**Kick-off: training station with a six-axis robot arm**

A regional education authority is tendering for 100 stations a year for its technical colleges. Students of 16 and over will learn to program a six-axis arm with a two-finger gripper and an overhead camera. One desktop base carries four exercises: sorting, assembly, writing and tracing. Bids are scored on price and on repairs that a college technician can do.

**The arm**
- Payload 3 kg at the tool face, gripper included.
- Reach 600 mm from the base axis at exercise height, tool pointing down.
- Every joint turns at 120°/s or faster.
- Repeatability 0.1 mm.
- The gripper handles exercise parts up to 80 mm wide and 200 g.
- No cable outside the arm for a student to catch.

**The station**
- Base and controls stand on 950 x 700 mm of bench. The arm may swing beyond it.
- No taller than 850 mm when parked, for the store cupboards.
- No more than 55 kg, so that two people can lift it.
- It stays on its feet with the loaded arm stretched over any edge.
- Students lean on the exercises with 100 N, and knock the camera stand with 50 N.
- Classrooms at 10 to 35 °C.

**Power and safety**
- 230 V through an IEC 60320 C14 inlet. The arm's drives take 450 W at most.
- An emergency stop takes torque off the joints and holds the arm where it is, as does a power cut. A welded contact must not allow a restart.

**Given interfaces**
- Tool face to ISO 9409-1-50-4-M6.
- The colleges' own cameras: 29 mm square, C-mount, USB.
- A5 writing cards, changed by hand.

**Cost**
Works cost should stay under €12,000. Processes and suppliers are open.

---

**Reach, and where the arm stands**

The bench space sets the base, and I take 800 x 600 mm. An arm in the middle would leave half the work behind it, with the camera's boom in its sweep. I put it at the left end, 327.5 mm from the centre, and all four exercises in one field on its right. The farthest point to work on, a corner of the tracing plate, is then 567 mm from the arm's axis.

With the tool pointing down, the wrist rides about 160 mm above the shoulder. Two links of 250 mm would reach only 560 mm there. Two of 300 mm, with the wrist's 80 mm offset, reach 660 mm, so I take 300.

The deck is 10 mm aluminium, about 12 kg. Steel of that thickness would add some 23 kg and break the weight limit. Under the arm's foot lies a 10 mm steel backing plate, which gives the four M6 bolts steel threads. A 2 mm sheet wall, rolled at the corners and welded to a routed rim, closes the sides without any press tool.

**Weight hung on six joints**

The worst case is the arm held out level. The tool face is then 706 mm from the shoulder axis, so the payload asks 3 x 9.81 x 0.706 = 21 N m. My estimated link weights add about 27, which makes 48 N m.

| Joint | Asked, static | Rated / peak | Brake at output |
|---|---|---|---|
| Shoulder | 48 N m | 52 / 107 | 132 |
| Elbow | 22 | 28 / 57 | 62 |
| Wrist 1 | 4 | 10 / 28 | 32 |
| Wrist 2 | 2.5 | 10 / 28 | 32 |

The base joint lifts nothing. Its 52 N m on about 4 kg m², its own rotor's share included, gives 13 rad/s², so it is at full speed in 0.2 s. Tool roll carries only what hangs off its axis: 1.5 N m for 3 kg at 50 mm.

Two-stage planetary gears would be cheaper, but 5 arc minutes of play is 1 mm at 0.7 m. I need 0.1, so I buy strain wave sets at 100 to 1. The shoulder's 0.8 N m motor gives 80 N m before losses, above the gear's 52. At 150°/s it runs at 2,500 rpm, and the smaller joints at 180°/s run at 3,000.

One joint size throughout would save patterns. But three wrists each 2 kg heavier, 0.6 m out, add 35 N m at the shoulder. So there are three sizes: 90 mm for base and shoulder, 80 for the elbow, 60 for the wrists.

All are built alike. A crossed roller bearing at the output carries the tilting load. At the base this is about 50 N m, or 2 x 50 / 0.0525 = 1.9 kN on the 52.5 mm roller circle, to be held, with 0.14 kN of weight along the axis, against the bearing's rating. Behind it come gear, frameless motor, spring-applied brake, encoders on both motor and output, and a drive board under the cap.

The housings are sand-cast A356, bored to size. At 100 to 300 a year of each size a die wouldn't pay, and billet would mostly become chips. Output flanges and shafts are turned from C45. In the wrists the motor case, rear plate and bearing ring are aluminium, to save weight far out. Caps are sintered from nylon powder, with no mould to pay for.

The links are drawn tubes, 74 and 56 mm across with 3 mm walls. At the shoulder's 107 N m peak the larger sees 107,000 / 11,400 = 9 MPa before its keyway, so strength doesn't set its size. Turned ends are bonded in, and a dowel in each, running in the tube's one keyway, keeps the joint axes parallel. Every link meets the next in the same kind of socket with radial screws, and a silicone band covers them.

**Fingers, camera and desks**

Jaws on straight slides would need guides as long as their travel. I use parallel links instead: 8.8 mm of rod stroke opens the pads to 95 mm. The price is force. The 150 N rod leaves about 11.5 N a finger when nearly shut (75 x 10.1 / 66). A 200 g part lifted at twice its weight, with friction 0.5, needs 4 N. The gripper can't hold 3 kg; that rating belongs to the tool face.

The camera's height is caught between the gripper and the cupboard. With closed fingertips on a tray floor, the arm's last cap stands 407 mm above the deck. The ring light's underside is at 496, which leaves 89 mm. The camera's plug tops out at 738 mm above the bench.

The post is 30 mm square tube with a 3 mm wall. A 50 N knock at its top bends it 0.8 mm; a 20 mm tube with a 2 mm wall would bend 4.

The exercises stand on turned legs, with their working surfaces 86 to 93 mm above the deck. Their flat plates are laser-cut, which needs no tooling. Magnets hold two bars on the writing card, so it changes without tools.

**Harness, stop and repair**

One harness runs from board to board through the hollow joint shafts, inside nylon liners. Its plugs pass the liners, so it can be made up on the bench.

The controller could lie under the deck, but then each repair starts by turning the station over. I put it in the arm's pedestal. Four screws free the port panel, which lifts 12 mm and comes out over the rim with the controller on it.

A 24 V, 600 W supply feeds the station. Emergency stop contacts on two channels act on a safety relay. It cuts a separate rail that alone feeds brake coils, gate drivers and the power relay's coil. Once it is cut, no motor can feed that rail back, so a sinking arm can't hold its own brakes open. The start key is fed through a normally closed contact of the power relay, which is to bar the start when that relay is welded.

Motors, gears, bearings, brakes, encoders, supply, relay, controller and gripper servo are bought. Each joint is built aside. Base, exercises, camera stand, pedestal, arm and tool go together in that order. The caps go on after the harness is plugged in, and the bottom cover closes the base. A technician reaches any drive board through four cap screws, but must unsolder five motor and brake leads to change it. Supply, safety relay and power board sit on the bottom cover, so for those the station must be turned on its side. Its centre of gravity is at least 0.16 m above its bottom and the wall only 0.12 m high, so it would topple there; each college needs a repair cradle.

**Check against the memo**

- Payload 3 kg: not shown yet. On estimated link weights the shoulder has only 8% in hand. A load centred 100 mm in front of the face asks 51 of the 52 N m. The links must be weighed.
- Reach 600 mm: met, 660. At the near edge of the sorting trays an upright, open gripper asks the elbow for 151° of its 150°, so the tool must tilt there.
- Speed 120°/s: open. The joints' ratings allow it, 150 at base and shoulder, 180 elsewhere, but the safety monitor's limits may not. Speed under full load is to be tested.
- Repeatability 0.1 mm: to be tested.
- Parts 80 mm wide and 200 g: met, 95 mm and 11.5 N.
- No cable outside the arm: met.
- Bench 950 x 700: met, 822 x 606 over stop button and fuse holder.
- Height 850 mm: met, 738.
- Mass 55 kg: not shown yet. The estimate is 50.0, only 9% under and without the safety monitor, so the first station must be weighed. The wall stands only 4 mm off the bench, so without grips one side would have to be tilted first, and fingers could be crushed. Four bow handles are therefore screwed to the deck, with 106 x 36 mm of room for each hand. The arm stands at the left end, so each left handle carries the most, about (34.5 x 0.28 + 15.5 x 0.61) / 0.56 / 2 x 9.81 = 167 N of the 500 it is rated for.
- Staying on its feet: about 34.5 kg of base and exercises gives 34.5 x 9.81 x 0.35 = 118 N m about the left feet, against less than 48 from the arm. Met standing still. In a sudden stop the shoulder's brake can pass on up to 132 N m, above those 118, so the tipping must be worked out and then tested.
- Leaning, 100 N: met on the tracing plate, at about 4 MPa, the writing frame, at about 2, and the tray frame, as 6061-T6 yields at about 276. The trays' own floors are only 1.2 mm thick. Over an open frame a sorting tray would see 100 x 90 / 4 / (130 x 1.2² / 6) = 72 MPa, above PETG's 50, so the frame has a 6.5 mm floor under the trays. Between its legs that floor sees 100 x 311 / 4 / (262 x 6.5² / 6) = 4 MPa, and it costs 0.9 kg. Through a 10 mm hole under each tray it is pushed out from below; two of the holes also let a driver through to the screws beneath.
- Knock, 50 N: post met at 10 MPa, where 6063-T6 yields at 170 or more; the whole stand to be tested.
- Drives 450 W: met, 18 A x 24 V = 432 W.
- Stop and power cut: met for an arm at rest, as the brakes hold 2.8 times the shoulder's load. How far a moving arm runs on is to be tested.
- Welded contact: open for the power relay. Its closed contact proves a weld only if its contacts are force-guided, which the power board's parts list must ask for. The safety relay is bought with force-guided contacts and a monitored start.
- Classroom heat: the pedestal has twenty 4 mm air holes for a 12 W controller. It is to be tested at 35 °C, with the supply in the base and the motors in their closed joints, and the joints' grease at 10.
- Tool face: met for bolt circle, recess diameter, dowel hole and outside. Round the teach button the flange is 59 mm across, too small by 4 for tools that seat on the outside, so its last 8 mm are turned to the standard's 63. The recess's depth, 5 mm, is still to be compared with the standard.
- Inlet and A5 card: met, with a C14 cut-out and 148 x 210 mm under the bars. Camera: met for 29 mm square, C-mount and USB. The bracket's two M3 screws, 22 mm apart, suit an assumed camera; the colleges must say where theirs are tapped.
- Cost: not costed, so €12,000 is neither met nor missed; every piece must be priced before the bid. Sand casting, three joint sizes for six axes, stock gear sets and laser-cut plates serve it.

Two weak spots remain. The joints have no hard stops, so the controller alone keeps the arm off deck, post and desks. Students' hands are there too, so a safety monitor apart from the controller must limit speed and force and cut the brake rail. Its limits have to be worked out, and may cost speed. And the writing exercise has no pen holder; the pads must grip the pen. If a trial shows that it slips or tilts, a holder must be added.

**Hands under the arm and the base**

The model that follows has neither the safety monitor nor the repair cradle. Both needs are missed so far, and both hold up its release, because hands can be hurt. For the monitor, the limits of speed and force have to be worked out; for the cradle, how it holds 50 kg on a side wall with the bottom cover and the feet off.

design.py (build123d, millimetres) builds the pieces and their assembly, and ends with product, the parts list, where each made piece names the folder of its shop programs. Its other words: bodies: what moves as one, the first standing still; joins: how the copies of a body hold; joints: a tree, each at 0 in the pose drawn; loops: pins that close a linkage; couples: gears, screws, belts and cables; cables: drawn only; order: each copy with the way it comes from, and how far; show: about six seconds of the product at work; yearly: how many are made in a year; spec: the ratings, loads, sizes and flows of such a product; drives: what moves each axis; tools: tool points with their payload. Part 1 of 4:

FILE: design.py
"""Desktop training station: a six-axis arm with a two-finger gripper, a camera stand and four exercises on one base."""

from dataclasses import dataclass
from functools import cache
from math import acos, asin, cos, degrees, radians, sin, tan

from build123d import *


PITCH = {2: 0.4, 2.5: 0.45, 3: 0.5, 4: 0.7, 5: 0.8, 6: 1, 8: 1.25}  # ISO metric coarse
CLEAR = {2: 2.4, 2.5: 2.9, 3: 3.4, 4: 4.5, 5: 5.5, 6: 6.6}  # ISO 273 medium
CAP_HEAD = {2: 3.8, 2.5: 4.5, 3: 5.5, 4: 7, 5: 8.5, 6: 10}  # ISO 4762
KEY = {2: 1.5, 2.5: 2, 3: 2.5, 4: 3, 5: 4, 6: 5}
SUNK_HEAD = 2.24  # ISO 10642, in diameters
LEAD = 0.4  # lead-in chamfer
EDGE_BREAK = 0.3  # the cut edges that a hand meets: large plates, frames and the rim are chamfered by this, smaller pieces are tumbled
SLIP, PRESS, BOND, TUBE_BOND = 0.04, 0.02, 0.06, 0.3  # on the diameter: a spigot's play, a press fit's grip, a bonded seat's play, and that in a drawn tube
RING_PRESS, JOURNAL_PRESS, SEAL_PRESS = 0.012, 0.005, 0.1  # the grip on a ball bearing's outer ring (N6), in its inner ring (k5), and on a seal
CAM_PRESS = 0.034  # the grip in the cam's H7 bore (s6), which carries the torque of motor and brake
SLOT_ROOM = 1  # a dowel's slot is that much longer than the dowel is thick, toward the other locator
BOARD = 1.6

# ---- Base
BASE_L, BASE_W, BASE_H, BASE_R = 800, 600, 120, 50
BASE_LIFT = 4  # the feet keep the wall off the table
WALL = 2
RIM_W, RIM_H, RIM_R = 25, 12, 5
DECK_Z = BASE_LIFT + BASE_H - RIM_H
DECK_T, DECK_INSET = 10, 10
RIM_SCREW_INSET = 17
RIM_SCREWS = [(x, s * (BASE_W / 2 - RIM_SCREW_INSET)) for x in (-300, 0, 300) for s in (-1, 1)] + [(s * (BASE_L / 2 - RIM_SCREW_INSET), y) for y in (-170, 170) for s in (-1, 1)]
RAIL_L, RAIL_H, RAIL_W, RAIL_T, RAIL_Y = 740, 80, 30, 4, 250
RAIL_SCREWS_X, COVER_SCREWS_X, FOOT_X = (-310, -105, 105, 310), (-200, 0, 200), 350
COVER_T, COVER_GAP = 2, 1
COVER_Z = DECK_Z - DECK_T - RAIL_H - COVER_T
VENT_L, VENT_W, VENT_PITCH, VENT_COUNT, VENTS_AT = 80, 4, 10, 12, ((-60, -60), (220, 110))
FOOT_D, FOOT_TIP, FOOT_SEAT = 38, 32, 7
BACKING_L, BACKING_W, BACKING_T, BACKING_SHIFT, BACKING_SCREW_Y = 100, 280, 10, 6, 120
HAND_GRIP, HAND_GRIP_X, HAND_GRIP_Y, HAND_GRIP_TAP = (120, 50, 20, 14), 280, 222, 12  # between its screws, height, width, thickness; it stands inside the rails
PANEL_Z = BASE_LIFT + 65  # inlet and buttons on the left wall
INLET_Y, POWER_Y, STOP_Y = 209, -139, -209
INLET_CUT, INLET_SCREWS = (27.5, 20), 40  # IEC 60320 C14
POWER_D, STOP_D = 22, 16
STOP_TABS = (8, 6)  # two for each of its contacts
FUSE_D, FUSE_X = 12, -325  # the fuse comes out through the rear wall
SUPPLY, SUPPLY_AT, SUPPLY_SCREWS = (225, 124, 41), (0, 110), (150, 50)
POWER_BOARD, POWER_BOARD_AT, POWER_BOARD_SCREWS, POWER_BOARD_LIFT = (130, 80), (-220, -60), (120, 70), 8
POWER_PLUGS = {"supply": 6, "drives": 22, "logic": -16, "resistor": -28, "relay": 22, "light": 42}  # along the power board's edges
RELAY, RELAY_AT, RELAY_SCREWS, RELAY_EAR, RELAY_STEP = (90, 35, 58), (-275, -170), 100, 4, (45, 44)  # the safety relay
RESISTOR, RESISTOR_AT, RESISTOR_SCREWS, RESISTOR_EAR, RESISTOR_ENDS = (65, 27, 26), (-130, -165), (35, 37), (47, 4), 88  # under the deck, which cools it
COVER_EARTH_AT, RIM_EARTH_AT = (-260, 190), (RIM_SCREW_INSET - BASE_L / 2, 152)
DECK_EARTHS = {"inlet": (-300, 205, 180), "rim": (-300, 175, 180), "cover": (-230, 205, 0), "supply": (-230, 175, 0)}  # one for each wire: x, y, and the way its lug points
LUG_L, LUG_T, TOOTHED_T, WASHER_T = 13, 0.8, 0.5, 0.8
CLINCH_D = 8.7  # the shank of the feet's clinch nuts

ARM_X = -327.5
SHOULDER_H, UPPER_ARM, FOREARM, ELBOW_OFFSET = 204, 300, 300, 94
UPPER_ARM_ANGLE, FOREARM_ANGLE, WRIST_ANGLE, WRIST_TURN, TOOL_ROLL = 140, 9, 52, -4.5, 3  # the first three from the horizontal
RANGES = {"base": 175, "shoulder": 120, "elbow": 150, "wrist 1": 175, "wrist 2": 175, "tool roll": 175}
RATIO = 100
GAP = 0.5  # between a housing and the neck that turns against it
BAND_T, BAND_STRETCH = 1.5, 0.025  # a band is moulded that much under its neck's size
RIM_SLANT, CAP_GAP, BLEND = 18, 0.3, 3  # a cap's rim rises toward the branch, which is blended into the barrel
NECK_WALL, NECK_LEDGE, NECK_SINK, NECK_TAP, RECESS = 4.5, 2, 0.3, 7, 8
RING_GAP = 0.2  # a roller bearing, made 0 to 0.1 under its width, stands that far out of its seat, so that its ring clamps it and not the housing
BOARD_ANGLES, BRAKE_ANGLES, BRAKE_LEAD_ANGLES, MOTOR_LEAD_PITCH = (90, 210, 330), (30, 150, 270), (118, 130), 2.6
SEAL_T, CORD, WAVE_T, PLATE_T, PLATE_LIP, PLATE_BOSS, NOTCH_W, HUB_PILOT = 3, 1.5, 0.8, 3.5, 1.2, 3.5, 9, 3
TUBE_SEAL, TUBE_BUSH_L = (4, 3), 4  # between cable tube and rotor shaft; the seal: its outside over its bore, and its width
TUBE_PLAY = 0.03  # comes off the cable tube where it runs in the bush, whose bore closes to its nominal size as it is pressed in
ENCODER_H, ENCODER_GAP, READER_T, READER_PLUG, READER_PLUG_AT = 5.5, 0.4, 0.8, (3.5, 2.6), (7, 7)
PLUG_L, PLUG_D, PLUG_PITCH, CRIMP_L, SIGNAL_D, BEND = 14, 3, 3.6, 4, 1.8, 3  # a 2 mm power plug in its socket; the three signal cores together; a wire's bend, in diameters
LINER_WALL, LINER_PLAY = 0.5, 0.1


@dataclass(frozen=True)
class JointSize:
    """One size of joint. Its z axis runs from the output to the cap; the branch leaves along +x at z = 0."""

    name: str
    d: float  # outside
    front: float  # from the branch's axis to the output end
    stub: float  # from the joint's axis to the branch's band
    band: float
    top: float  # from the branch's axis to the cap's face
    rim: float  # to the cap's rim, on the joint's axis
    crown: float  # radius of the cap's edge
    cap_screw: tuple  # thread, length, radius
    wall: float
    neck_screw: tuple  # thread, count
    recess_d: float  # in the output flange's spigot, where the harness turns
    roller: tuple  # crossed roller bearing: bore, outside, width
    shoulder: float  # the housing's bore behind it
    ring: tuple  # bearing ring: outside, thickness, screw circle, screws
    o_ring: float
    hub_t: float
    gear: tuple  # strain wave set: size, pitch circle, outside, width, bolt circle, length of the cup
    boss: tuple  # its output boss: outside, bore, thickness, screw circle, thread, screw length, screws
    motor: tuple  # outside, stack, end winding, stator bore, rotor bore
    bearing: tuple  # rotor bearing: bore, outside, width
    shaft_bore: float  # at the cable tube's bush
    tube: tuple  # cable tube: outside, bore
    tube_flange: float
    brake: tuple  # outside, height, screw circle, thread, length of its own screws and of the board's
    encoder: tuple  # rotor ring outside and inside, output ring outside
    board_d: float
    tie_bolt: tuple  # length, and the holes in the circular spline
    wire: float
    torque: tuple  # rated, peak

    neck_l = property(lambda j: j.band - GAP)
    neck_d = property(lambda j: j.d - 2 * BAND_T)
    band_bore = property(lambda j: round(2 * (1 - BAND_STRETCH) * j.neck_d) / 2)
    neck_bore = property(lambda j: j.neck_d - 2 * NECK_WALL)
    way_d = property(lambda j: j.neck_bore - 2 * NECK_LEDGE)  # the cored way behind a neck
    room_d = property(lambda j: j.d - 2 * j.wall)
    plate_d = property(lambda j: j.room_d - 1.5)
    roller_pitch = property(lambda j: (j.roller[0] + j.roller[1]) / 2)
    cup_room = property(lambda j: max(j.gear[1] + 2.4, j.shoulder))
    tie_angles = property(lambda j: [a for a in staggered(j.tie_bolt[1]) if a % 90 != 45 or j.cap_screw[2] > j.gear[4] / 2 + 5])  # all but those under the cap's posts
    hub_flats = property(lambda j: j.bearing[0] - 2)  # across the flats that drive the brake's hub
    shaft_way = property(lambda j: j.shaft_bore - 0.5)  # the drilled bore before it
    inner_ring_d = property(lambda j: j.bearing[0] + 0.32 * (j.bearing[1] - j.bearing[0]))
    pilot_d = property(lambda j: max(j.motor[0] + BOND, j.brake[2] + j.brake[3] + 2))  # the motor case's mouth: it takes the rear plate, and clears the tips of the brake's screws
    seal_d = property(lambda j: j.bearing[1] - 2)
    boss_d = property(lambda j: j.bearing[1] + 4)  # round a rotor bearing, inside the end winding
    z_spigot = property(lambda j: -j.front - j.band)
    z_roller = property(lambda j: -j.front + j.ring[1])
    z_hub = property(lambda j: j.z_roller + j.roller[2] - HUB_PILOT)  # end of the output flange
    z_boss = property(lambda j: j.z_roller + j.roller[2] + j.hub_t)
    z_shoulder = property(lambda j: j.z_boss - 1.5)
    z_spline = property(lambda j: j.z_boss + j.gear[5])
    z_case = property(lambda j: j.z_spline + j.gear[3])
    z_collar = property(lambda j: j.z_case + 2)
    z_front_bearing = property(lambda j: j.z_case + SEAL_T + 0.5)
    z_stack = property(lambda j: j.z_front_bearing + j.bearing[2] + 1)
    z_stack_end = property(lambda j: j.z_stack + j.motor[1])
    z_plate = property(lambda j: j.z_stack_end + j.motor[2] + 1.5)
    z_brake = property(lambda j: j.z_plate + PLATE_T)
    z_rear_bearing = property(lambda j: j.z_brake - PLATE_LIP - WAVE_T - j.bearing[2])
    z_lid = property(lambda j: j.z_brake + j.brake[1])  # the brake's back
    z_encoder = property(lambda j: j.z_lid - 2.5)
    z_shaft_end = property(lambda j: j.z_lid - 0.3)
    z_bush = property(lambda j: j.z_shaft_end - LEAD - TUBE_BUSH_L)
    z_tube_end = property(lambda j: j.z_lid + 2.2)
    z_board = property(lambda j: j.z_lid + ENCODER_H)
    z_liner = property(lambda j: j.z_spigot + RECESS - 1)
    z_cap_screw = property(lambda j: j.z_plate + (0.6 if 2 * j.cap_screw[2] < j.gear[2] else 0.2) + j.cap_screw[1])  # its tip stays off the motor case


LARGE = JointSize("Large", d=90, front=52, stub=47, band=11, top=62, rim=38, crown=10, cap_screw=(2.5, 30, 38),
                  wall=4, neck_screw=(4, 8), recess_d=40, roller=(40, 65, 10), shoulder=55.5, ring=(82, 5, 73, 12), o_ring=46, hub_t=2, gear=(20, 50.8, 70, 7.5, 62, 21.5), boss=(32, 16, 3, 24, 5, 16, 8),
                  motor=(57, 18, 4, 40, 31), bearing=(17, 26, 5), shaft_bore=12, tube=(10, 8.5), tube_flange=2, brake=(56, 14.5, 50, 3, 18, 25), encoder=(33, 23, 20), board_d=63, tie_bolt=(55, 12), wire=2.2, torque=(52, 107))
MIDDLE = JointSize("Middle", d=80, front=42, stub=42, band=11, top=57, rim=31, crown=10, cap_screw=(2.5, 30, 33),
                   wall=4, neck_screw=(4, 6), recess_d=30, roller=(30, 55, 10), shoulder=45.5, ring=(72, 5, 63, 12), o_ring=36, hub_t=5, gear=(20, 50.8, 70, 6, 62, 8), boss=(32, 16, 2, 24, 4, 20, 8),
                   motor=(50, 14, 4, 35, 26), bearing=(17, 26, 5), shaft_bore=12, tube=(10, 8.5), tube_flange=1.5, brake=(56, 14.5, 50, 3, 18, 25), encoder=(33, 23, 20), board_d=63, tie_bolt=(50, 12), wire=2.2, torque=(28, 57))
SMALL = JointSize("Small", d=60, front=38, stub=32, band=10, top=49, rim=27, crown=8, cap_screw=(2, 22, 24),
                  wall=3, neck_screw=(3, 6), recess_d=38, roller=(25, 41, 8), shoulder=38, ring=(56, 4, 48, 8), o_ring=28, hub_t=1.5, gear=(14, 35.6, 50, 6, 44, 17.5), boss=(23, 11, 2, 17, 4, 14, 6),
                  motor=(38, 10, 3, 26, 18), bearing=(15, 21, 4), shaft_bore=10, tube=(8, 6.5), tube_flange=2, brake=(38, 11, 33, 2, 14, 22), encoder=(26, 18, 15), board_d=50, tie_bolt=(45, 8), wire=1.6, torque=(10, 28))
CAP_WALL, NECK_SCREW_L, RING_SCREW_L = 2, 10, 12

# ---- Pedestal
PEDESTAL_H = SHOULDER_H - LARGE.front - LARGE.band  # up to its neck
PEDESTAL_D, PEDESTAL_SKIRT, PEDESTAL_WAIST, PEDESTAL_ROOM = 120, 18, 112, 78
DRAFT, WAIST_DRAFT = 1.2, 2  # on the pedestal's upright faces
BOLT_CIRCLE, BOLT_ANGLES, FLUTE_W, FLUTE_FLOOR, FLUTE_H = 106, (45, 115, 245, 315), 13, 14, 127
FOOT_PIN, FOOT_PIN_L, FOOT_PIN_ANGLES = 6, 16, (80, 280)  # two dowels on the bolt circle: the first in a reamed hole, the second in a slot
FOOT_PIN_DEPTH = FOOT_PIN_L - DECK_T + 2
AIR_HOLE, AIR_ANGLES, AIR_Z = 4, (64, 72, 80, 88, 96), (78, 86, 94, 102)  # the controller's warm air leaves at the back
PORT_X, PORT_W, PORT_H, PORT_T, PORT_BLEND = -44.5, 78, 111, 2, 2
WINDOW_W, WINDOW_Z, WINDOW_R = 64, (7, 104), 5
PORT_SCREWS = [(s * 35.5, z) for s in (-1, 1) for z in (16, 98)]  # y, and z above the deck; the lower two clear the rim
USB_PORT, NET_PORTS, SERVICE_PORT = (22, 82, 14, 15), [(24, 62, 13, 16), (24, 41, 13, 16)], (21, 15, 13, 6)  # y, z, width, height
JACKS, JACK_D, KEY_AT, KEY_D, DSUB_PORT, TERMINAL_PORT = [(-1, 84), (-21, 84)], 6, (2, 40), 13, (-21, 55, 12.5, 39.2), (-7, 19, 28, 15)
DSUB_SHELL, DSUB_POSTS = (8, 25, 6), 33.3  # D-sub of shell size A (IEC 60807-3), its flange flush with the panel
DSUB_LOCKS = [(DSUB_PORT[0], DSUB_PORT[1] + s * DSUB_POSTS / 2) for s in (-1, 1)]  # soldered into the board behind the jack posts
PORT_STANDOFF, STANDOFF_D = 10, 4.2
PORT_LIFT = RIM_H  # the panel is slid up that far, and then drawn out over the rim
PORT_BOARD_Y, PORT_BOARD_Z = (-31, 11), (WINDOW_Z[0] + 2, WINDOW_Z[1] - PORT_LIFT - 1)
PORT_BOARD_NOTCH = (4, 79)  # beyond this y and z the board leaves room for the controller's lug
PORT_BOARD_SCREWS = [(-11, 86), (-26.5, 15), (-10.5, 33), (6.5, 60)]
PORT_PLUGS = {"arm": (-22, 77), "logic": (-12, 54), "controller": (-4, 73)}  # on the port board's back
CONTROLLER_SCREWS, CONTROLLER_L, SINK_H, FAN, CAMERA_PORT = [(9, 85), (22, 25.5)], 62, 60, (40, 10), (60, 45)  # the camera's socket: its height and depth
CABLE_HOLE, STAND_WAY_D, BUSH_WALL = 36, 22, 1.5  # the stand's bush passes a moulded USB plug

# ---- Link tubes, elbow and tool flange
UPPER_TUBE_D, FORE_TUBE_D, TUBE_WALL, SLEEVE_L = 74, 56, 3, 20
KEY_PIN, KEY_PIN_L, KEYWAY_DEPTH = 3, 6, 1.5  # a dowel in each sleeve runs in the tube's one keyway, and sets the joints' axes parallel
CONE_LAND, CONE_L, COLLAR_L, FORE_COLLAR_L = 3.5, 12, 2.5, 4
ELBOW_STUB = 51
ELBOW_RISE = ELBOW_OFFSET - MIDDLE.front - MIDDLE.band
UPPER_TUBE_FROM = LARGE.stub + LARGE.neck_l + CONE_L
UPPER_TUBE_L = UPPER_ARM - UPPER_TUBE_FROM - MIDDLE.stub - MIDDLE.neck_l - COLLAR_L
FORE_TUBE_FROM = ELBOW_STUB + SMALL.neck_l + FORE_COLLAR_L
FORE_TUBE_L = FOREARM - FORE_TUBE_FROM - SMALL.stub - SMALL.neck_l - FORE_COLLAR_L
FLANGE_D, FLANGE_L, FLANGE_ROOM, FLANGE_END = 59, 22, 38, 9
ISO_CIRCLE, ISO_RECESS, ISO_PIN, ISO_ANGLE = 50, 31.5, 6, -14  # ISO 9409-1-50-4-M6
ISO_PIN_L, ISO_PIN_DEPTH, ISO_PIN_ANGLE = 14, 8, ISO_ANGLE + 225  # the dowel stands on the floor of the flange's H7 hole
FLANGE_Z = SMALL.front + SMALL.band + FLANGE_L  # from the wrist's centre
FLANGE_BORE, ISO_DEPTH = 20, 5
ISO_D, ISO_RIM = 63, 8  # the tool face's outside, and how far back it reaches: clear of button and socket
TOOL_BOARD_D, TOOL_BOARD_CIRCLE, TOOL_BOARD_ANGLES, TOOL_BOARD_LIFT = 36, 27, (33, 213), 3
TOOL_BOARD_Z = -FLANGE_END - TOOL_BOARD_LIFT - BOARD
TOOL_PLUGS, TOOL_PLUG_CIRCLE, TOOL_PAD_PITCH = {"button": -20, "socket": -95, "bus": 135}, 22, 2.8  # on the tool board's back
SOCKET_ANGLES, SOCKET_Z, SOCKET_SEAT = (-35, -79), 7, 28.5  # teach button and socket; angles from the gripper's opening direction

# ---- Gripper: x is the way it opens, z runs out from the tool flange
GRIPPER_D, GRIPPER_BORE, GRIPPER_FROM, GRIPPER_TO, GRIPPER_END, ADAPTER_T = 69, 63, 1, 52.5, 4, 10
GRIPPER_SCREW_ANGLE, GRIPPER_SCREW_Z = 11, 5.5
ADAPTER_SLOT_DEPTH = ISO_PIN_L - ISO_PIN_DEPTH + 0.5  # blind, so that it shuts the dowel in
NOSE_BASE = 6
NOSE_ROWS = [(NOSE_BASE - 1, 27, 22), (13, 25, 22), (21, 27, 22), (29, 33, 21), (36, 35, 20), (46, 33, 18), (54, 28, 16), (59, 20, 14)]  # z, half width, half thickness
NOSE_RECESS, NOSE_RECESS_Z = (24, 28, 0.8), 26  # in each flat side
NOSE_EDGE, NOSE_SLOT_Z, NOSE_SCREWS, NOSE_JOIN = 5, 38, (17, 13), (18, 15)
DRIVE_PIVOT, GUIDE_PIVOT, LINK_L, LINK_T, LINK_W, LINK_TIP_W = (21, 87.5), (10, 101.5), 66, 7, 16, 8
LINK_TAPER = (20, 52)
LINK_OPEN, LINK_SHUT = 49, 2  # from the gripper's axis
TAIL_L, TAIL_END, TAIL_NECK = 11, 5, 3.4
FORK_W, FORK_L, PLAY, PIN_D = 25, 22, 0.2, 3
NOSE_PLAY, PIVOT_PIN_L, FINGER_PIN_L = 0.35, 30, 24
FINGER_L, FINGER_T, PAD_L, PAD_T = 35, 5, 27, 1.5
TOE_IN = 0.5  # the pads lie flat once the grip has taken up the pins' play
FINGER_FACE = GUIDE_PIVOT[0] + LINK_L * sin(radians(LINK_SHUT)) - PAD_T  # from its inner pin, so that the pads just meet
STROKE = 2 * TAIL_L * sin(radians((LINK_OPEN - LINK_SHUT) / 2))
CROSSHEAD_Z = DRIVE_PIVOT[1] + STROKE / 2
CROSSHEAD_W, CROSSHEAD_T, CROSSHEAD_BACK, CROSSHEAD_LIP = 24, 12, 5, 2.8
SERVO, SERVO_SCREWS, ROD_D = (30, 18, 34), 22, 5

# ---- Camera stand; heights from the deck
POST, POST_WALL, POST_R, POST_AT, POST_TOP = 30, 3, 3.2, (253, -100), 582
STAND_L, STAND_W, STAND_AT, STAND_FOOT_T, STAND_BLOCK_H = 52, 100, (255, -87), 10, 56
STAND_SCREWS = [(x, y) for x in (-20, 20) for y in (-43, 43)]
DRIVER_ROOM, DRIVER_Y, STAND_VENTS, STAND_VENT_PITCH = (40, 28, 52), 22, (6, 4), 6
HEAD_L, HEAD_W, HEAD_H, HEAD_X, HEAD_SPIGOT = 48, 40, 28, 258, 25
HEAD_SCREWS_Z = (7, 18)  # below the post's top
HEAD_SLOT, HEAD_ROOF = 8, 6  # the cables are laid in from the side
POST_PLAY = 0.6  # in the block and round the head's spigot; the screws put it all on one side
BOOM_L, BOOM_T, BOOM_SCREWS, BOOM_SLOT = 250, 6, 38, (42, 158, 5.5)
BOOM_Y = POST_AT[1] - HEAD_W / 2 - BOOM_T  # its front face
CAMERA, CAMERA_H, CAMERA_X = 29, 42, 88
BRACKET_W, BRACKET_L, BRACKET_T, SHELF_Z, BRACKET_SCREWS, BRACKET_R = 52, 45, 5, 571, 40, 4  # cut from an equal angle
SHELF_T = BRACKET_T
CAMERA_Y = BOOM_Y - BRACKET_T - CAMERA / 2
CAMERA_SCREWS_Z = (12, 34)
C_MOUNT, LENS_D, LENS_L = 25.4, 30, 40  # C-mount, 32 threads per inch
LENS_RINGS, LENS_LOCK_Z = (-9, -22, -26, -34, -38), -30  # the seams of its iris and focusing rings, and their locking screw
EYE_D = 33.5  # lets a lens's shoulder through to the camera
HOLDER_D, HOLDER_BORE, HOLDER_H, HOLDER_FLANGE, HOLDER_CIRCLE, HOLDER_WINDOW, HOLDER_WINDOW_ANGLE, HOLDER_WINDOW_Z = 50, 36, 50, (75, 4, 65), 43, (24, 30), 208, -24.5
LIGHT_D, LIGHT_BORE, LIGHT_H, LIGHT_PLATE_T, LIGHT_CIRCLE, LIGHT_LEAD_ANGLE = 120, 72, 23, 2, 100, -18
LIGHT_SCREWS = (40, 130, 220, 310)

# ---- Exercise modules; heights from the deck
MODULE_L, MODULE_W, MODULE_T, MODULE_X, FRONT_Y, REAR_Y = 342, 250, 8, 11, -125, 138
FRONT_FIXINGS, REAR_FIXINGS = [(-75, -5), (75, -5)], [(-160, 0), (160, 0)]
LEG_D, FRONT_LEG_H, REAR_LEG_H = 15, 70, 74
LEG_STUD = 6.4
FRAME_W, FRAME_H, FRAME_AT = 262, 18, (14, -119)
FRONT_LEGS = [(12.5 + x, -124 + y) for x in (-155.5, 155.5) for y in (-115, 115)]
TRAY_H, TRAY_WALL, TRAY_CORNER, TRAY_PLAY = 11.5, 1.2, 10, 0.4
SORTING_TRAY, SORTING_TRAYS_AT, PARTS_TRAY, PARTS_TRAY_AT = (164, 124), [(-69, -55), (-69, -183)], (162, 252), (99, -119)
WRITING, WRITING_AT, WRITING_LEGS = (164, 248, 10), (-78, 139), (134, 222)
CARD, BAR, BAR_X = (148, 210, 1), (14, 104, 7), 75  # ISO 216 A5
MAGNET, MAGNETS_X, MAGNET_PITCH, MAGNET_PRESS = (6, 3), 72.5, 80, 0.1  # each bar holds the card's edge with about 8 N
TRACING, TRACING_AT, TRACING_LEGS = (148, 246, 8), (100, 141), (119, 226)
FIGURE, FIGURES_X, FIGURES_PITCH, EIGHT_X, EIGHT_PITCH, GROOVE = 48, -27, 77, 41, 146, (1.5, 0.4)
POINTER_D, POINTER_H, POINTER_X = 8, 33, 20
MODULE, GEAR_T, LARGE_TEETH, SMALL_TEETH, LARGE_GEAR_BORE = 1, 10, 40, 22, 12
LARGE_GEARS_AT, SMALL_GEARS_AT, STUD_AT = [(46, -68), (52, -205)], [(69, -104), (132, -199)], (141, -151)
STUD = (30, 4, 10, 18)  # foot and pin: diameter, height
KIT_ANGLE, KIT_SHEET = -21, 2
CHEEK_AT, CHEEK_L, CHEEK_H, BLOCK_T, BLOCK_L = (74, -57), 72, 35, 8, 28
CHEEK_HOLES = [(x, y) for x in (14, 40) for y in (3.5, CHEEK_H - 3.5)]
ANGLE_SLOT, ANGLE_SLOT_Z = (11, 2.5), 9.5  # two thicknesses off the bend
ANGLE_AT, ANGLE_W, ANGLE_H, ANGLE_L, KIT_HUB = (117.5, -100), 30, 31, 68, (36, 11, 16, 2)


# ---------------------------------------------------------------- features that many pieces share
UP, DOWN = (Align.CENTER, Align.CENTER, Align.MIN), (Align.CENTER, Align.CENTER, Align.MAX)


def turned(*corners):
    """The half section of a round piece. A corner is (diameter, z), or (diameter, z, chamfer)."""
    points, spots = [], [Vector(c[0] / 2, c[1]) for c in corners]
    for k, (corner, spot) in enumerate(zip(corners, spots)):
        neighbours = spots[k - 1], spots[(k + 1) % len(spots)]
        points += [spot + (n - spot).normalized() * corner[2] for n in neighbours] if len(corner) > 2 else [spot]
    with BuildSketch(Plane.XZ) as half:
        with BuildLine():
            Polyline(*points, close=True)
        make_face()
    return half.sketch


def ring(bore, outside, z0, z1):
    return turned((bore, z0), (outside, z0), (outside, z1), (bore, z1))


def drill(d, depth):
    Cylinder(d / 2, depth, align=DOWN, mode=Mode.SUBTRACT)


def tap_blind(m, depth, spare=2.0):
    drill(m, depth)
    drill(m - PITCH[m], depth + spare * PITCH[m])


@cache
def countersink_tool(head, bore, depth):
    return Solid.revolve(turned((0, -depth), (bore, -depth), (bore, (bore - head) / 2), (head + 0.4, 0.2), (0, 0.2)).face(), 360, Axis.Z)


def countersink(m, depth, sink=0.0):
    head, bore = SUNK_HEAD * m + 2 * sink, CLEAR[m]
    add(countersink_tool(head, bore, depth), mode=Mode.SUBTRACT)


def counterbore(m, depth):
    drill(CLEAR[m], depth)
    drill(CAP_HEAD[m] + 1, m + 0.4)


FLIP = Rot(180, 0, 0)


def circle_of(d, angles, z=0.0, down=False):
    """Places on a circle about z, looking up or down. angles: a list, or a count."""
    angles = [360 * k / angles for k in range(angles)] if isinstance(angles, int) else angles
    return [Rot(0, 0, a) * Pos(d / 2, 0, z) * (FLIP if down else Location()) for a in angles]


def round_about(d, angles, z):
    """Places on a cylinder about z, looking outward."""
    return [Rot(0, 0, a) * Pos(d / 2, 0, z) * Rot(0, 90, 0) for a in angles]


def inside_corners(face):
    """The corners of an outline that a cutter can't leave sharp."""
    probes = [Vector(0.1 * cos(radians(a)), 0.1 * sin(radians(a))) for a in range(5, 360, 10)]
    return [corner for corner in face.outer_wire().vertices() if sum(face.is_inside(corner.center() + probe) for probe in probes) > 20]


def staggered(count):
    return [360 * (k + 0.5) / count for k in range(count)]


def corners(length, width, at=(0, 0)):
    return [(at[0] + x * length / 2, at[1] + y * width / 2) for x in (-1, 1) for y in (-1, 1)]


def spots(points, z=0.0, down=False):
    return [Pos(x, y, z) * (FLIP if down else Location()) for x, y in points]


def facing(origin, normal, x_dir):
    return Plane(origin=origin, x_dir=x_dir, z_dir=normal).location


def neck_holes(j, d):
    """The radial screws of a neck, or of the spigot in it, whose shoulder lies at z = 0."""
    return round_about(d, staggered(j.neck_screw[1]), j.neck_l / 2)


@cache
def neck(j):
    """The socket at each end of a link: a spigot stops on its ledge, radial screws hold it, and the band covers them."""
    with BuildPart() as socket:
        revolve(turned((j.neck_bore, 0), (j.neck_d, 0), (j.neck_d, j.neck_l), (j.neck_bore, j.neck_l, LEAD)), Axis.Z)
        with Locations(*neck_holes(j, j.neck_d)):
            countersink(j.neck_screw[0], NECK_WALL + 1, NECK_SINK)
    return socket.part


def branch_neck(j):
    return facing((j.stub, 0, 0), (1, 0, 0), (0, 0, 1))


def rim_plane(j, lift=0.0):
    return Plane(Pos(0, 0, j.rim + lift) * Rot(0, -RIM_SLANT, 0))


# ---------------------------------------------------------------- joints, in three sizes
def housing_body(j, front, stub, rear):
    """Barrel and branch, outside."""
    with BuildPart() as body:
        with Locations(Pos(0, 0, -front - BLEND) * Rot(0, 0, 180)):
            Cylinder(j.d / 2, front + BLEND + rear, align=UP)
        with Locations(facing((0, 0, 0), (1, 0, 0), (0, 0, -1))):
            Cylinder(j.d / 2 - 0.1, stub + BLEND, align=UP)
        fillet(body.edges().filter_by(GeomType.BSPLINE), BLEND)
        split(bisect_by=Plane.XY.offset(-front), keep=Keep.TOP)
        split(bisect_by=Plane.YZ.offset(stub), keep=Keep.BOTTOM)
    return body.part


def branch_way(j, length):
    """The cored way through the branch; it stops at the collar that carries the gear."""
    with BuildPart() as way:
        with Locations(facing((0, 0, 0), (1, 0, 0), (0, 0, 1))):
            Cylinder(j.way_d / 2, length, align=UP)
        with Locations((0, 0, j.z_collar)):
            drill(j.d - 2, j.d)
    return way.part


def housing(j):
    spline_d, floor, roller_end = j.gear[2], j.z_roller + RING_GAP, j.z_roller + j.roller[2]
    step = [(j.shoulder, j.z_shoulder), (j.cup_room, j.z_shoulder)] if j.shoulder < j.cup_room else []
    with BuildPart() as shell:
        add(housing_body(j, j.front, j.stub, j.top))
        split(bisect_by=rim_plane(j), keep=Keep.BOTTOM)
        add(branch_way(j, j.stub), mode=Mode.SUBTRACT)
        revolve(turned((0, -j.front), (j.ring[0] + 0.2, -j.front), (j.ring[0] + 0.2, floor), (j.roller[1], floor, LEAD), (j.roller[1], roller_end), (j.shoulder, roller_end), *step,
                       (j.cup_room, j.z_spline), (spline_d, j.z_spline), (spline_d, j.z_collar, LEAD), (j.room_d, j.z_collar), (j.room_d, j.top), (0, j.top)), Axis.Z, mode=Mode.SUBTRACT)
        with Locations(branch_neck(j)):
            add(neck(j))
        with Locations(*circle_of(j.ring[2], j.ring[3], floor, down=True)):
            tap_blind(3, RING_SCREW_L - j.ring[1] + 0.8)
        with Locations(*circle_of(j.gear[4], j.tie_angles, j.z_spline)):
            tap_blind(3, j.tie_bolt[0] - (j.z_brake - j.z_spline) + 0.8)
    return shell.part


def cap(j):
    m, _, radius = j.cap_screw
    sunk = CAP_HEAD[m] + 0.4
    with BuildPart() as skin:
        Cylinder(j.d / 2, j.top, align=UP)
        fillet(skin.edges().sort_by(Axis.Z)[-1], j.crown)
    with BuildPart() as room:
        Cylinder(j.d / 2 - CAP_WALL, j.top - CAP_WALL, align=UP)
        fillet(room.edges().sort_by(Axis.Z)[-1], j.crown - CAP_WALL)
        with Locations(*circle_of(2 * radius, staggered(4), j.top)):  # bosses round the screws' heads
            drill(sunk + 2.2, j.top - j.z_cap_screw + 1.6)
    with BuildPart() as cover:
        add(skin.part)
        add(room.part, mode=Mode.SUBTRACT)
        split(bisect_by=rim_plane(j, CAP_GAP), keep=Keep.TOP)
        with Locations(*circle_of(2 * radius, staggered(4), j.z_brake)):  # posts that stand on the rear plate
            Cylinder(CLEAR[m] / 2 + 1.1, j.z_cap_screw - j.z_brake - 1, align=UP)
        with Locations(*circle_of(2 * radius, staggered(4), j.top)):
            drill(CLEAR[m], j.top)
            drill(sunk, j.top - j.z_cap_screw)
    return cover.part


def band(j):
    with BuildPart() as sleeve:
        revolve(ring(j.band_bore, j.d, 0, j.neck_l), Axis.Z)
    return sleeve.part


def output_flange(j):
    spigot, journal, hub = j.neck_bore - SLIP, j.o_ring + 2.2, j.roller[0] - 0.01
    groove = -j.front + (j.ring[1] - 0.5) / 2
    floor, m = j.z_spigot + RECESS, j.boss[4]
    with BuildPart() as flange:
        revolve(turned((j.recess_d, j.z_spigot, LEAD), (spigot, j.z_spigot, LEAD), (spigot, -j.front - GAP), (journal, -j.front - GAP),
                       (journal, groove - 1), (j.o_ring, groove - 1), (j.o_ring, groove + 1), (journal, groove + 1), (journal, j.z_roller, 0.2),
                       (hub, j.z_roller), (hub, j.z_hub, LEAD), (j.boss[1], j.z_hub, LEAD), (j.boss[1], floor, 1), (j.recess_d, floor)), Axis.Z)
        with Locations(*circle_of(j.boss[3], j.boss[6], j.z_hub)):
            tap_blind(m, j.boss[5] - (j.z_boss + j.boss[2] + j.tube_flange - j.z_hub) + 1.5 * PITCH[m])
        with Locations(*[Pos(0, 0, j.z_spigot) * at for at in neck_holes(j, spigot)]):
            tap_blind(j.neck_screw[0], NECK_TAP)
    return flange.part


def bearing_ring(j):
    """Bears on the crossed roller bearing's outer ring alone, and clamps it with 1 kN a screw (0.5 in the wrists); the O-ring runs in its bore."""
    bore, relief = j.o_ring + 2.5, j.roller_pitch + 3
    with BuildPart() as clamp:
        revolve(turned((bore, -j.front, LEAD), (j.ring[0], -j.front), (j.ring[0], j.z_roller, LEAD), (relief, j.z_roller), (relief, j.z_roller - 0.5), (bore, j.z_roller - 0.5)), Axis.Z)
        with Locations(*circle_of(j.ring[2], j.ring[3], -j.front, down=True)):
            countersink(3, j.ring[1])
    return clamp.part


def hub_ring(j):
    """Seats on the output flange and carries the flexspline. Its pilot is faced to suit the bearing, so that its rim nips the inner ring by 0.01."""
    face, pilot = j.z_boss - j.hub_t, j.roller[0] - SLIP
    with BuildPart() as hub:
        revolve(turned((j.boss[1], face - HUB_PILOT), (pilot, face - HUB_PILOT, LEAD), (pilot, face), (j.roller_pitch - 3, face), (j.roller_pitch - 3, j.z_boss), (j.boss[1], j.z_boss, LEAD)), Axis.Z)
        with Locations(*circle_of(j.boss[3], j.boss[6], j.z_boss)):
            drill(CLEAR[j.boss[4]], j.hub_t + HUB_PILOT)
    return hub.part


def cable_tube(j):
    """Turns with the output. Its flange clamps the flexspline, its nose centres it, and its far end carries the output encoder's ring."""
    outside, bore = j.tube
    nose, face, journal, seat = j.boss[1] - SLIP, j.z_boss + j.boss[2], outside - TUBE_PLAY, outside - 0.4 - BOND
    with BuildPart() as tube:
        revolve(turned((bore, j.z_hub - 3, LEAD), (nose, j.z_hub - 3, LEAD), (nose, face), (j.boss[0], face), (j.boss[0], face + j.tube_flange), (outside, face + j.tube_flange),
                       (outside, j.z_bush - 2), (journal, j.z_bush - 1), (journal, j.z_tube_end - 2), (seat, j.z_tube_end - 2), (seat, j.z_tube_end), (bore, j.z_tube_end)), Axis.Z)
        with Locations(*circle_of(j.boss[3], j.boss[6], face + j.tube_flange)):
            drill(CLEAR[j.boss[4]], j.tube_flange)
    return tube.part


def wire_notches(j, z0, z1):
    """Two notches: the harness passes at +x, the motor's leads at -x."""
    with BuildPart() as notches:
        with BuildSketch(Plane.XY.offset(z0)):
            with PolarLocations(j.motor[0] / 2 + 8.5, 2):
                RectangleRounded(20, NOTCH_W, 3.2)
        extrude(amount=z1 - z0)
    return notches.part


def motor_case(j):
    outside, stator, seat = j.gear[2] - SLIP, j.motor[0] + BOND, j.bearing[1] - RING_PRESS
    floor, boss_end = j.z_stack - j.motor[2] - 1, j.z_front_bearing + j.bearing[2]
    mouth = [(j.pilot_d, j.z_plate - 2), (stator, j.z_plate - 2, LEAD)] if j.pilot_d > stator else []
    with BuildPart() as case:
        revolve(turned((j.seal_d, j.z_case, LEAD), (outside, j.z_case, LEAD), (outside, j.z_plate), (j.pilot_d, j.z_plate, LEAD), *mouth, (stator, j.z_stack), (j.motor[0] - 2, j.z_stack),
                       (j.motor[0] - 2, floor), (j.boss_d, floor), (j.boss_d, boss_end), (seat, boss_end, LEAD), (seat, j.z_front_bearing), (j.seal_d, j.z_front_bearing)), Axis.Z)
        with Locations(*circle_of(j.gear[4], j.tie_angles, j.z_plate)):
            drill(CLEAR[3], j.z_plate - j.z_case)
        with Locations((0, 0, j.z_stack_end)):  # the notches for harness and motor leads
            Box(j.d, NOTCH_W, j.z_plate - j.z_stack_end, align=UP, mode=Mode.SUBTRACT)
    return case.part


def rear_plate(j):
    pilot, lip = j.pilot_d - SLIP, j.z_brake - PLATE_LIP
    with BuildPart() as plate:
        revolve(turned((j.bearing[1], j.z_plate - PLATE_BOSS, LEAD), (j.boss_d, j.z_plate - PLATE_BOSS), (j.boss_d, j.z_plate - 1), (pilot, j.z_plate - 1, LEAD), (pilot, j.z_plate),
                       (j.plate_d, j.z_plate), (j.plate_d, j.z_brake), (j.seal_d - 1, j.z_brake), (j.seal_d - 1, lip), (j.bearing[1], lip)), Axis.Z)
        with Locations(*circle_of(j.gear[4], j.tie_angles, j.z_brake)):
            drill(CLEAR[3], PLATE_T + 1)
        with Locations(*circle_of(j.brake[2], BOARD_ANGLES + BRAKE_ANGLES, j.z_brake)):
            drill(j.brake[3], PLATE_T + 1)
        with Locations(*circle_of(2 * j.cap_screw[2], staggered(4), j.z_brake)):
            drill(j.cap_screw[0], PLATE_T)
        add(wire_notches(j, j.z_plate - 1, j.z_brake), mode=Mode.SUBTRACT)
    return plate.part


def rotor_shaft(j):
    """Hollow. From the nose: cam, seal and bearing, rotor, bearing, brake hub on two flats, encoder ring. Inside, a seal in the nose and a bush in the tail run on the cable tube."""
    journal, shoulder = j.bearing[0] + JOURNAL_PRESS, j.inner_ring_d - 0.4
    pressed, rotor, hub_seat, ring_seat = j.bearing[0] - 1 + CAM_PRESS, j.motor[4] - BOND, j.bearing[0] - 1 - SLIP, j.hub_flats - 2 * BOND
    bearing_end, seal_seat, seal_end = j.z_front_bearing + j.bearing[2], j.tube[0] + TUBE_SEAL[0], j.z_spline + TUBE_SEAL[1]
    with BuildPart() as shaft:
        revolve(turned((j.shaft_bore, j.z_bush), (j.shaft_way, j.z_bush), (j.shaft_way, seal_end), (seal_seat, seal_end), (seal_seat, j.z_spline, 0.3), (pressed, j.z_spline, 0.3), (pressed, j.z_case - 0.5), (journal, j.z_case + 0.4), (journal, bearing_end), (shoulder, bearing_end),
                       (shoulder, bearing_end + 0.4), (j.motor[4] + 2, bearing_end + 0.4), (j.motor[4] + 2, j.z_stack + 0.5), (rotor, j.z_stack + 0.5), (rotor, j.z_stack_end, LEAD), (shoulder, j.z_stack_end),
                       (shoulder, j.z_rear_bearing), (journal, j.z_rear_bearing), (journal, j.z_brake + 1, 0.3), (hub_seat, j.z_brake + 1), (hub_seat, j.z_encoder, 0.2),
                       (ring_seat, j.z_encoder), (ring_seat, j.z_shaft_end, 0.3), (j.shaft_bore, j.z_shaft_end, 0.3)), Axis.Z)
        with Locations(*circle_of(j.hub_flats - SLIP, 2, j.z_brake + 1)):
            Box(2, j.bearing[0], j.brake[1], align=(Align.MIN, Align.CENTER, Align.MIN), mode=Mode.SUBTRACT)
    return shaft.part


def drive_board(j):
    """Bare board: the harness comes up through the eye and leaves by the notch at +x."""
    eye = j.tube[0] / 2
    with BuildPart() as board:
        with BuildSketch():
            Circle(j.board_d / 2)
            Circle(eye, mode=Mode.SUBTRACT)
            with Locations((j.board_d / 2 + 1, 0)):
                RectangleRounded(10, NOTCH_W, 1.5, mode=Mode.SUBTRACT)
            with Locations(*circle_of(j.brake[2], BOARD_ANGLES)):
                Circle(j.brake[3] / 2 + 0.1, mode=Mode.SUBTRACT)
            with Locations(*circle_of(2 * (j if j is SMALL else MIDDLE).cap_screw[2], staggered(4))):  # room for the cap's posts
                Circle(3.5, mode=Mode.SUBTRACT)
        extrude(amount=BOARD)
    return board.part


def make_large_housing():
    return housing(LARGE)


def make_large_cap():
    return cap(LARGE)


def make_large_band():
    return band(LARGE)


def make_large_output_flange():
    return output_flange(LARGE)


def make_large_bearing_ring():
    return bearing_ring(LARGE)


def make_large_hub_ring():
    return hub_ring(LARGE)


def make_large_cable_tube():
    return cable_tube(LARGE)


def make_large_motor_case():
    return motor_case(LARGE)


def make_large_rear_plate():
    return rear_plate(LARGE)


def make_large_rotor_shaft():
    return rotor_shaft(LARGE)


def make_large_drive_board():
    return drive_board(LARGE)


def make_middle_housing():
    return housing(MIDDLE)


def make_middle_cap():
    return cap(MIDDLE)


def make_middle_band():
    return band(MIDDLE)


def make_middle_output_flange():
    return output_flange(MIDDLE)


def make_middle_bearing_ring():
    return bearing_ring(MIDDLE)


def make_middle_hub_ring():
    return hub_ring(MIDDLE)


def make_middle_cable_tube():
    return cable_tube(MIDDLE)


def make_middle_motor_case():
    return motor_case(MIDDLE)


def make_middle_rear_plate():
    return rear_plate(MIDDLE)


def make_middle_rotor_shaft():
    return rotor_shaft(MIDDLE)


def make_small_housing():
    return housing(SMALL)


def make_small_cap():
    return cap(SMALL)


def make_small_band():
    return band(SMALL)


def make_small_output_flange():
    return output_flange(SMALL)


def make_small_bearing_ring():
    return bearing_ring(SMALL)


def make_small_hub_ring():
    return hub_ring(SMALL)


def make_small_cable_tube():
    return cable_tube(SMALL)


def make_small_motor_case():
    return motor_case(SMALL)


def make_small_rear_plate():
    return rear_plate(SMALL)


def make_small_rotor_shaft():
    return rotor_shaft(SMALL)


def make_small_drive_board():
    return drive_board(SMALL)


# ---------------------------------------------------------------- bought parts of the joints
def plain_ring(bore, outside, height):
    with BuildPart() as part:
        revolve(ring(bore, outside, 0, height), Axis.Z)
    return part.part


def roller_outer(j):
    (_, outside, width), track = j.roller, j.roller_pitch + 0.5
    with BuildPart() as outer:
        revolve(turned((track, 0), (outside, 0, LEAD), (outside, width, LEAD), (track, width), (track, width / 2 + 2), (track + 4, width / 2), (track, width / 2 - 2)), Axis.Z)
    return outer.part


def roller_inner(j):
    (bore, _, width), track = j.roller, j.roller_pitch - 0.5
    with BuildPart() as inner:
        revolve(turned((bore, 0, LEAD), (track, 0), (track, width / 2 - 2), (j.roller_pitch, width / 2 - 2), (j.roller_pitch + 4.4, width / 2), (j.roller_pitch, width / 2 + 2), (track, width / 2 + 2),
                       (track, width), (bore, width, LEAD)), Axis.Z)
    return inner.part


def ball_bearing_outer(j):
    (_, outside, width), track = j.bearing, j.inner_ring_d + 0.1
    with BuildPart() as outer:
        revolve(turned((track, 0), (outside, 0, 0.2), (outside, width, 0.2), (track, width), (track, width / 2 + 1), (track + 2, width / 2), (track, width / 2 - 1)), Axis.Z)
    return outer.part


def ball_bearing_inner(j):
    (bore, _, width), track = j.bearing, j.inner_ring_d
    with BuildPart() as inner:
        revolve(turned((bore, 0, 0.2), (track, 0), (track, width / 2 - 1), (track + 2, width / 2), (track, width / 2 + 1), (track, width), (bore, width, 0.2)), Axis.Z)
    return inner.part


def circular_spline(j):
    with BuildPart() as spline:
        revolve(turned((j.gear[1] + 0.5, 0), (j.gear[2] - 0.01, 0, 0.3), (j.gear[2] - 0.01, j.gear[3]), (j.gear[1] + 0.5, j.gear[3])), Axis.Z)
        with Locations(*circle_of(j.gear[4], staggered(j.tie_bolt[1]), j.gear[3])):
            drill(CLEAR[3], j.gear[3])
    return spline.part


def flexspline(j):
    (_, pitch, _, width, _, cup), (boss, bore, thick, circle, m, _, screws) = j.gear, j.boss
    with BuildPart() as flex:
        revolve(turned((bore, 0), (boss, 0), (boss, thick - 0.8), (pitch - 0.4, thick - 0.8), (pitch - 0.4, cup), (pitch + 0.3, cup), (pitch + 0.3, cup + width - 0.5), (pitch - 1.4, cup + width - 0.5),
                       (pitch - 1.4, thick - 0.3), (boss + 0.5, thick - 0.3), (boss, thick), (bore, thick)), Axis.Z)
        with Locations(*circle_of(circle, screws, thick)):
            drill(CLEAR[m], thick)
    return flex.part


def wave_generator(j):
    outside, height = j.gear[1] - 1.5, j.gear[3] - 0.5
    with BuildPart() as cam:
        revolve(turned((j.bearing[0] - 1, 0), (outside, 0, 0.3), (outside, height), (outside - 2, height), (outside - 2, height - 1), (outside - 8, height - 1), (outside - 8, height), (j.bearing[0] - 1, height)), Axis.Z)
    return cam.part


def stator(j):
    outside, stack, winding, bore, _ = j.motor
    with BuildPart() as part:
        revolve(turned((bore, 0), (bore + 0.5, 0), (bore + 0.5, -winding, 1), (outside - 4, -winding, 1), (outside - 4, 0), (outside, 0), (outside, stack), (outside - 4, stack),
                       (outside - 4, stack + winding, 1), (bore + 0.5, stack + winding, 1), (bore + 0.5, stack), (bore, stack)), Axis.Z)
    return part.part


def rotor(j):
    return plain_ring(j.motor[4], j.motor[3] - 1.2, j.motor[1] - 0.5)


def brake_body(j):
    """Plate, armature, springs and coil round the room for the disc."""
    outside, height, circle, m, *_ = j.brake
    bore, room = j.bearing[0] + 4, circle - m - 3
    with BuildPart() as body:
        revolve(turned((bore, 0), (outside, 0), (outside, 1.5), (outside - 1, 1.5), (outside - 1, 3.5), (outside, 3.5), (outside, height), (bore, height), (bore, 3.6), (room, 3.6), (room, 1.4), (bore, 1.4)), Axis.Z)
        with Locations(*circle_of(circle, BOARD_ANGLES + BRAKE_ANGLES, height)):
            drill(CLEAR[m], height)
    return body.part


def brake_disc(j):
    """Its hub slides on to the shaft's flats."""
    hub, disc, end = j.bearing[0] + 3, j.brake[2] - j.brake[3] - 4, j.z_encoder - j.z_brake - 0.2
    with BuildPart() as part:
        revolve(turned((0, 1), (hub, 1), (hub, 1.5), (disc, 1.5), (disc, 3.5), (hub, 3.5), (hub, end), (0, end)), Axis.Z)
        with BuildSketch():
            Circle((j.bearing[0] - 1) / 2)
            Rectangle(j.hub_flats, hub, mode=Mode.INTERSECT)
        extrude(amount=end, mode=Mode.SUBTRACT)
    return part.part


def rotor_encoder_ring(j):
    """Its hub lies in the brake's bore. z = 0 is the plane of both rings' tracks."""
    (outside, inside, _), bore, hub, foot = j.encoder, j.hub_flats - BOND, j.bearing[0] + 3, j.z_encoder - j.z_tube_end
    with BuildPart() as part:
        revolve(turned((bore, foot), (hub, foot), (hub, -1.9), (outside, -1.9), (outside, 0), (inside, 0), (inside, -1.3), (bore, -1.3)), Axis.Z)
    return part.part

def output_encoder_ring(j):
    bore, hub = j.tube[0] - 0.4, j.tube[0] + 2
    with BuildPart() as part:
        revolve(turned((bore, -2), (hub, -2), (hub, -0.8), (j.encoder[2], -0.8), (j.encoder[2], 0), (bore, 0)), Axis.Z)
    return part.part


def encoder_reader(j):
    """The coils over both rings, on three feet that carry the drive board, and the plug into that board. It stands on z = 0."""
    coils, m = j.z_tube_end + ENCODER_GAP - j.z_lid, j.brake[3]
    with BuildPart() as reader:
        with BuildSketch(Plane.XY.offset(coils)):
            Circle(j.encoder[0] / 2 + 0.5)
            with Locations(*circle_of(j.brake[2] / 2, BOARD_ANGLES)):
                Rectangle(j.brake[2] / 2, 1.5 * m)
            Circle(j.tube[0] / 2, mode=Mode.SUBTRACT)
        extrude(amount=READER_T)
        with Locations((*READER_PLUG_AT, coils)):
            Box(*READER_PLUG, ENCODER_H - coils, align=UP)
        with Locations(*circle_of(j.brake[2], BOARD_ANGLES, ENCODER_H)):
            Cylinder(m, ENCODER_H, align=DOWN)
            drill(m + 0.2, ENCODER_H)
    return reader.part


def lip_seal(bore, seat, width):
    """Its open side, toward the grease, lies on z = 0."""
    outside = seat + SEAL_PRESS
    with BuildPart() as seal:
        revolve(turned((bore, 0.6), (bore + 1, 0.6), (bore + 1.6, width - 1), (seat - 1.6, width - 1), (seat - 1.6, 0), (outside, 0), (outside, width), (bore + 1, width), (bore, 1.2)), Axis.Z)
    return seal.part


def shaft_seal(j):
    return lip_seal(j.bearing[0], j.seal_d, SEAL_T)


def tube_seal(j):
    return lip_seal(j.tube[0], j.tube[0] + TUBE_SEAL[0], TUBE_SEAL[1])


def tube_bush(j):
    """Keeps the cable tube's end, and so the output encoder's ring, on the axis."""
    return plain_ring(j.tube[0] + SLIP, j.shaft_bore + 2 * PRESS, TUBE_BUSH_L)


def wave_washer(j):
    return plain_ring(j.inner_ring_d + 1, j.bearing[1] - 0.2, WAVE_T)


def cable_liner(j):
    """Keeps the twisting harness off the steel."""
    outside = j.tube[1] - LINER_PLAY
    return plain_ring(outside - 2 * LINER_WALL, outside, j.z_tube_end - j.z_liner)


def o_ring(j):
    with BuildPart() as part:
        Torus((j.o_ring + CORD) / 2, CORD / 2)
    return part.part


def spacer(m, height):
    return plain_ring(m + 0.2, 2 * m, height)


@cache
def cap_screw(m, length):
    """ISO 4762"""
    with BuildPart() as screw:
        revolve(turned((0, -length), (m, -length, 0.1 * m), (m, 0), (CAP_HEAD[m], 0), (CAP_HEAD[m], m, 0.1 * m), (0, m)), Axis.Z)
        with BuildSketch(Plane.XY.offset(m)):
            RegularPolygon(KEY[m] / 2, 6, major_radius=False)
        extrude(amount=-0.55 * m, mode=Mode.SUBTRACT)
    return screw.part


@cache
def sunk_screw(m, length):
    """ISO 10642"""
    with BuildPart() as screw:
        revolve(turned((0, -length), (m, -length, 0.1 * m), (m, -(SUNK_HEAD - 1) * m / 2), (SUNK_HEAD * m, 0), (0, 0)), Axis.Z)
        with BuildSketch():
            RegularPolygon(0.32 * m, 6, major_radius=False)
        extrude(amount=-0.44 * m, mode=Mode.SUBTRACT)
    return screw.part


def set_screw(m, length):
    with BuildPart() as screw:
        revolve(turned((0, 0), (m, 0, 0.5), (m, -length, 1), (0, -length)), Axis.Z)
        with BuildSketch():
            RegularPolygon(m / 4, 6, major_radius=False)
        extrude(amount=-0.6 * m, mode=Mode.SUBTRACT)
    return screw.part


def nut(m, flats, height):
    with BuildPart() as part:
        with BuildSketch():
            RegularPolygon(flats / 2, 6, major_radius=False)
            Circle(m / 2, mode=Mode.SUBTRACT)
        extrude(amount=height)
    return part.part


def dowel(d, length):
    """ISO 2338"""
    with BuildPart() as pin:
        revolve(turned((0, 0), (d, 0, 0.1 * d), (d, length, 0.1 * d), (0, length)), Axis.Z)
    return pin.part


# ---------------------------------------------------------------- pedestal and links
def pedestal_body(port_x, bottom=0.0):
    """Foot, taper and port box with the flutes for the four bolts."""
    lean = tan(radians(DRAFT))
    foot, top = PEDESTAL_D / 2, LARGE.d / 2
    waist = (top + (PEDESTAL_H - PEDESTAL_WAIST) * tan(radians(WAIST_DRAFT)), PEDESTAL_WAIST)
    with BuildPart() as body:
        with BuildSketch(Plane.XZ):
            with BuildLine():
                Polyline(waist, (top, PEDESTAL_H), (0, PEDESTAL_H), (0, bottom), (foot - bottom * lean, bottom), (foot - PEDESTAL_SKIRT * lean, PEDESTAL_SKIRT))
                Spline((foot - PEDESTAL_SKIRT * lean, PEDESTAL_SKIRT), waist, tangents=((-0.1, 1), (-0.05, 1)))
            make_face()
        revolve(axis=Axis.Z)
        with BuildSketch(Plane.YZ.offset(-foot)) as port_box:
            with BuildLine():
                Polyline((-PORT_W / 2 - (PORT_H - bottom) * lean, bottom), (PORT_W / 2 + (PORT_H - bottom) * lean, bottom), (PORT_W / 2, PORT_H), (-PORT_W / 2, PORT_H), close=True)
            make_face()
            fillet(port_box.vertices().group_by(Axis.Y)[-1], PORT_BLEND)
        extrude(amount=foot)
        fillet([edge for edge in body.edges(Select.NEW) if edge.center().Z > bottom + 1], PORT_BLEND)
        split(bisect_by=port_x, keep=Keep.TOP)
        for at in circle_of(BOLT_CIRCLE, BOLT_ANGLES, FLUTE_FLOOR):
            with BuildSketch(Plane(at)):
                with Locations((FLUTE_W / 2 + 0.6, 0)):
                    SlotCenterToCenter(FLUTE_W, FLUTE_W - 1)
            extrude(amount=FLUTE_H, taper=-1.05, mode=Mode.SUBTRACT)
    return body.part


def pedestal_room(z0, z1):
    """What the core leaves: the room for the controller, and the way up into the neck."""
    with BuildPart() as room:
        revolve(turned((0, z0), (PEDESTAL_ROOM, z0), (PEDESTAL_ROOM, PEDESTAL_H - 14), (LARGE.way_d, PEDESTAL_H - 8), (LARGE.way_d, z1), (0, z1)), Axis.Z)
        with BuildSketch(Plane.XY.offset(z0)):
            with Locations((PORT_X + 6, 0)):
                RectangleRounded(-PORT_X - 6, WINDOW_W + 2, 4, align=(Align.MIN, Align.CENTER))
        extrude(amount=WINDOW_Z[1] + 1.5 - z0)
    return room.part


def on_panel(y, z, x=PORT_X):
    """A place on the pedestal's port face, looking out; its x runs along -y and its y upward."""
    return facing((x, y, z), (-1, 0, 0), (0, -1, 0))


FOOT_HOLE, FOOT_SLOT = (at.position for at in circle_of(BOLT_CIRCLE, FOOT_PIN_ANGLES))


def make_pedestal():
    with BuildPart() as pedestal:
        add(pedestal_body(Plane.YZ.offset(PORT_X)))
        add(pedestal_room(0, PEDESTAL_H), mode=Mode.SUBTRACT)
        with Locations((0, 0, PEDESTAL_H)):
            add(neck(LARGE))
        with BuildSketch(Plane(on_panel(0, sum(WINDOW_Z) / 2))):
            RectangleRounded(WINDOW_W, WINDOW_Z[1] - WINDOW_Z[0], WINDOW_R)
        extrude(amount=-12, mode=Mode.SUBTRACT)
        with Locations(*circle_of(BOLT_CIRCLE, BOLT_ANGLES, FLUTE_FLOOR + 1)):
            drill(CLEAR[6], FLUTE_FLOOR + 1)
            drill(CAP_HEAD[6] + 1, 2)  # spot face
        with Locations(Pos(FOOT_HOLE) * FLIP):
            drill(FOOT_PIN, FOOT_PIN_DEPTH)
        with BuildSketch():  # the slot points at the hole
            with Locations(FOOT_SLOT):
                SlotOverall(FOOT_PIN + SLOT_ROOM, FOOT_PIN + SLIP, rotation=90)
        extrude(amount=FOOT_PIN_DEPTH, mode=Mode.SUBTRACT)
        with Locations(*[on_panel(y, z) for y, z in PORT_SCREWS]):
            tap_blind(2.5, 5)
        with Locations(*[at for z in AIR_Z for at in round_about(PEDESTAL_D, AIR_ANGLES, z)]):
            drill(AIR_HOLE, (PEDESTAL_D - PEDESTAL_ROOM) / 2 + 1)
    return pedestal.part


def make_port_panel():
    """Lies in its own xy plane: x is the pedestal's -y, y its height, +z outside."""
    with BuildPart() as panel:
        with BuildSketch():
            with Locations((0, PORT_H / 2)):
                RectangleRounded(PORT_W, PORT_H - 1, 1.5)
            for y, z, w, h in (USB_PORT, *NET_PORTS, SERVICE_PORT, DSUB_PORT, TERMINAL_PORT):
                with Locations((-y, z)):
                    Rectangle(w + 0.6, h + 0.6, mode=Mode.SUBTRACT)
            with Locations(*[(-y, z) for y, z in JACKS]):
                Circle(JACK_D / 2 + 0.3, mode=Mode.SUBTRACT)
            with Locations((-KEY_AT[0], KEY_AT[1])):
                Circle(KEY_D / 2 + 0.3, mode=Mode.SUBTRACT)
        extrude(amount=PORT_T)
        with Locations(*[(-y, z, PORT_T) for y, z in PORT_SCREWS]):
            countersink(2.5, PORT_T)
        with Locations(*[(-y, z, PORT_T) for y, z in PORT_BOARD_SCREWS + CONTROLLER_SCREWS]):
            drill(STANDOFF_D, PORT_T)
    return panel.part
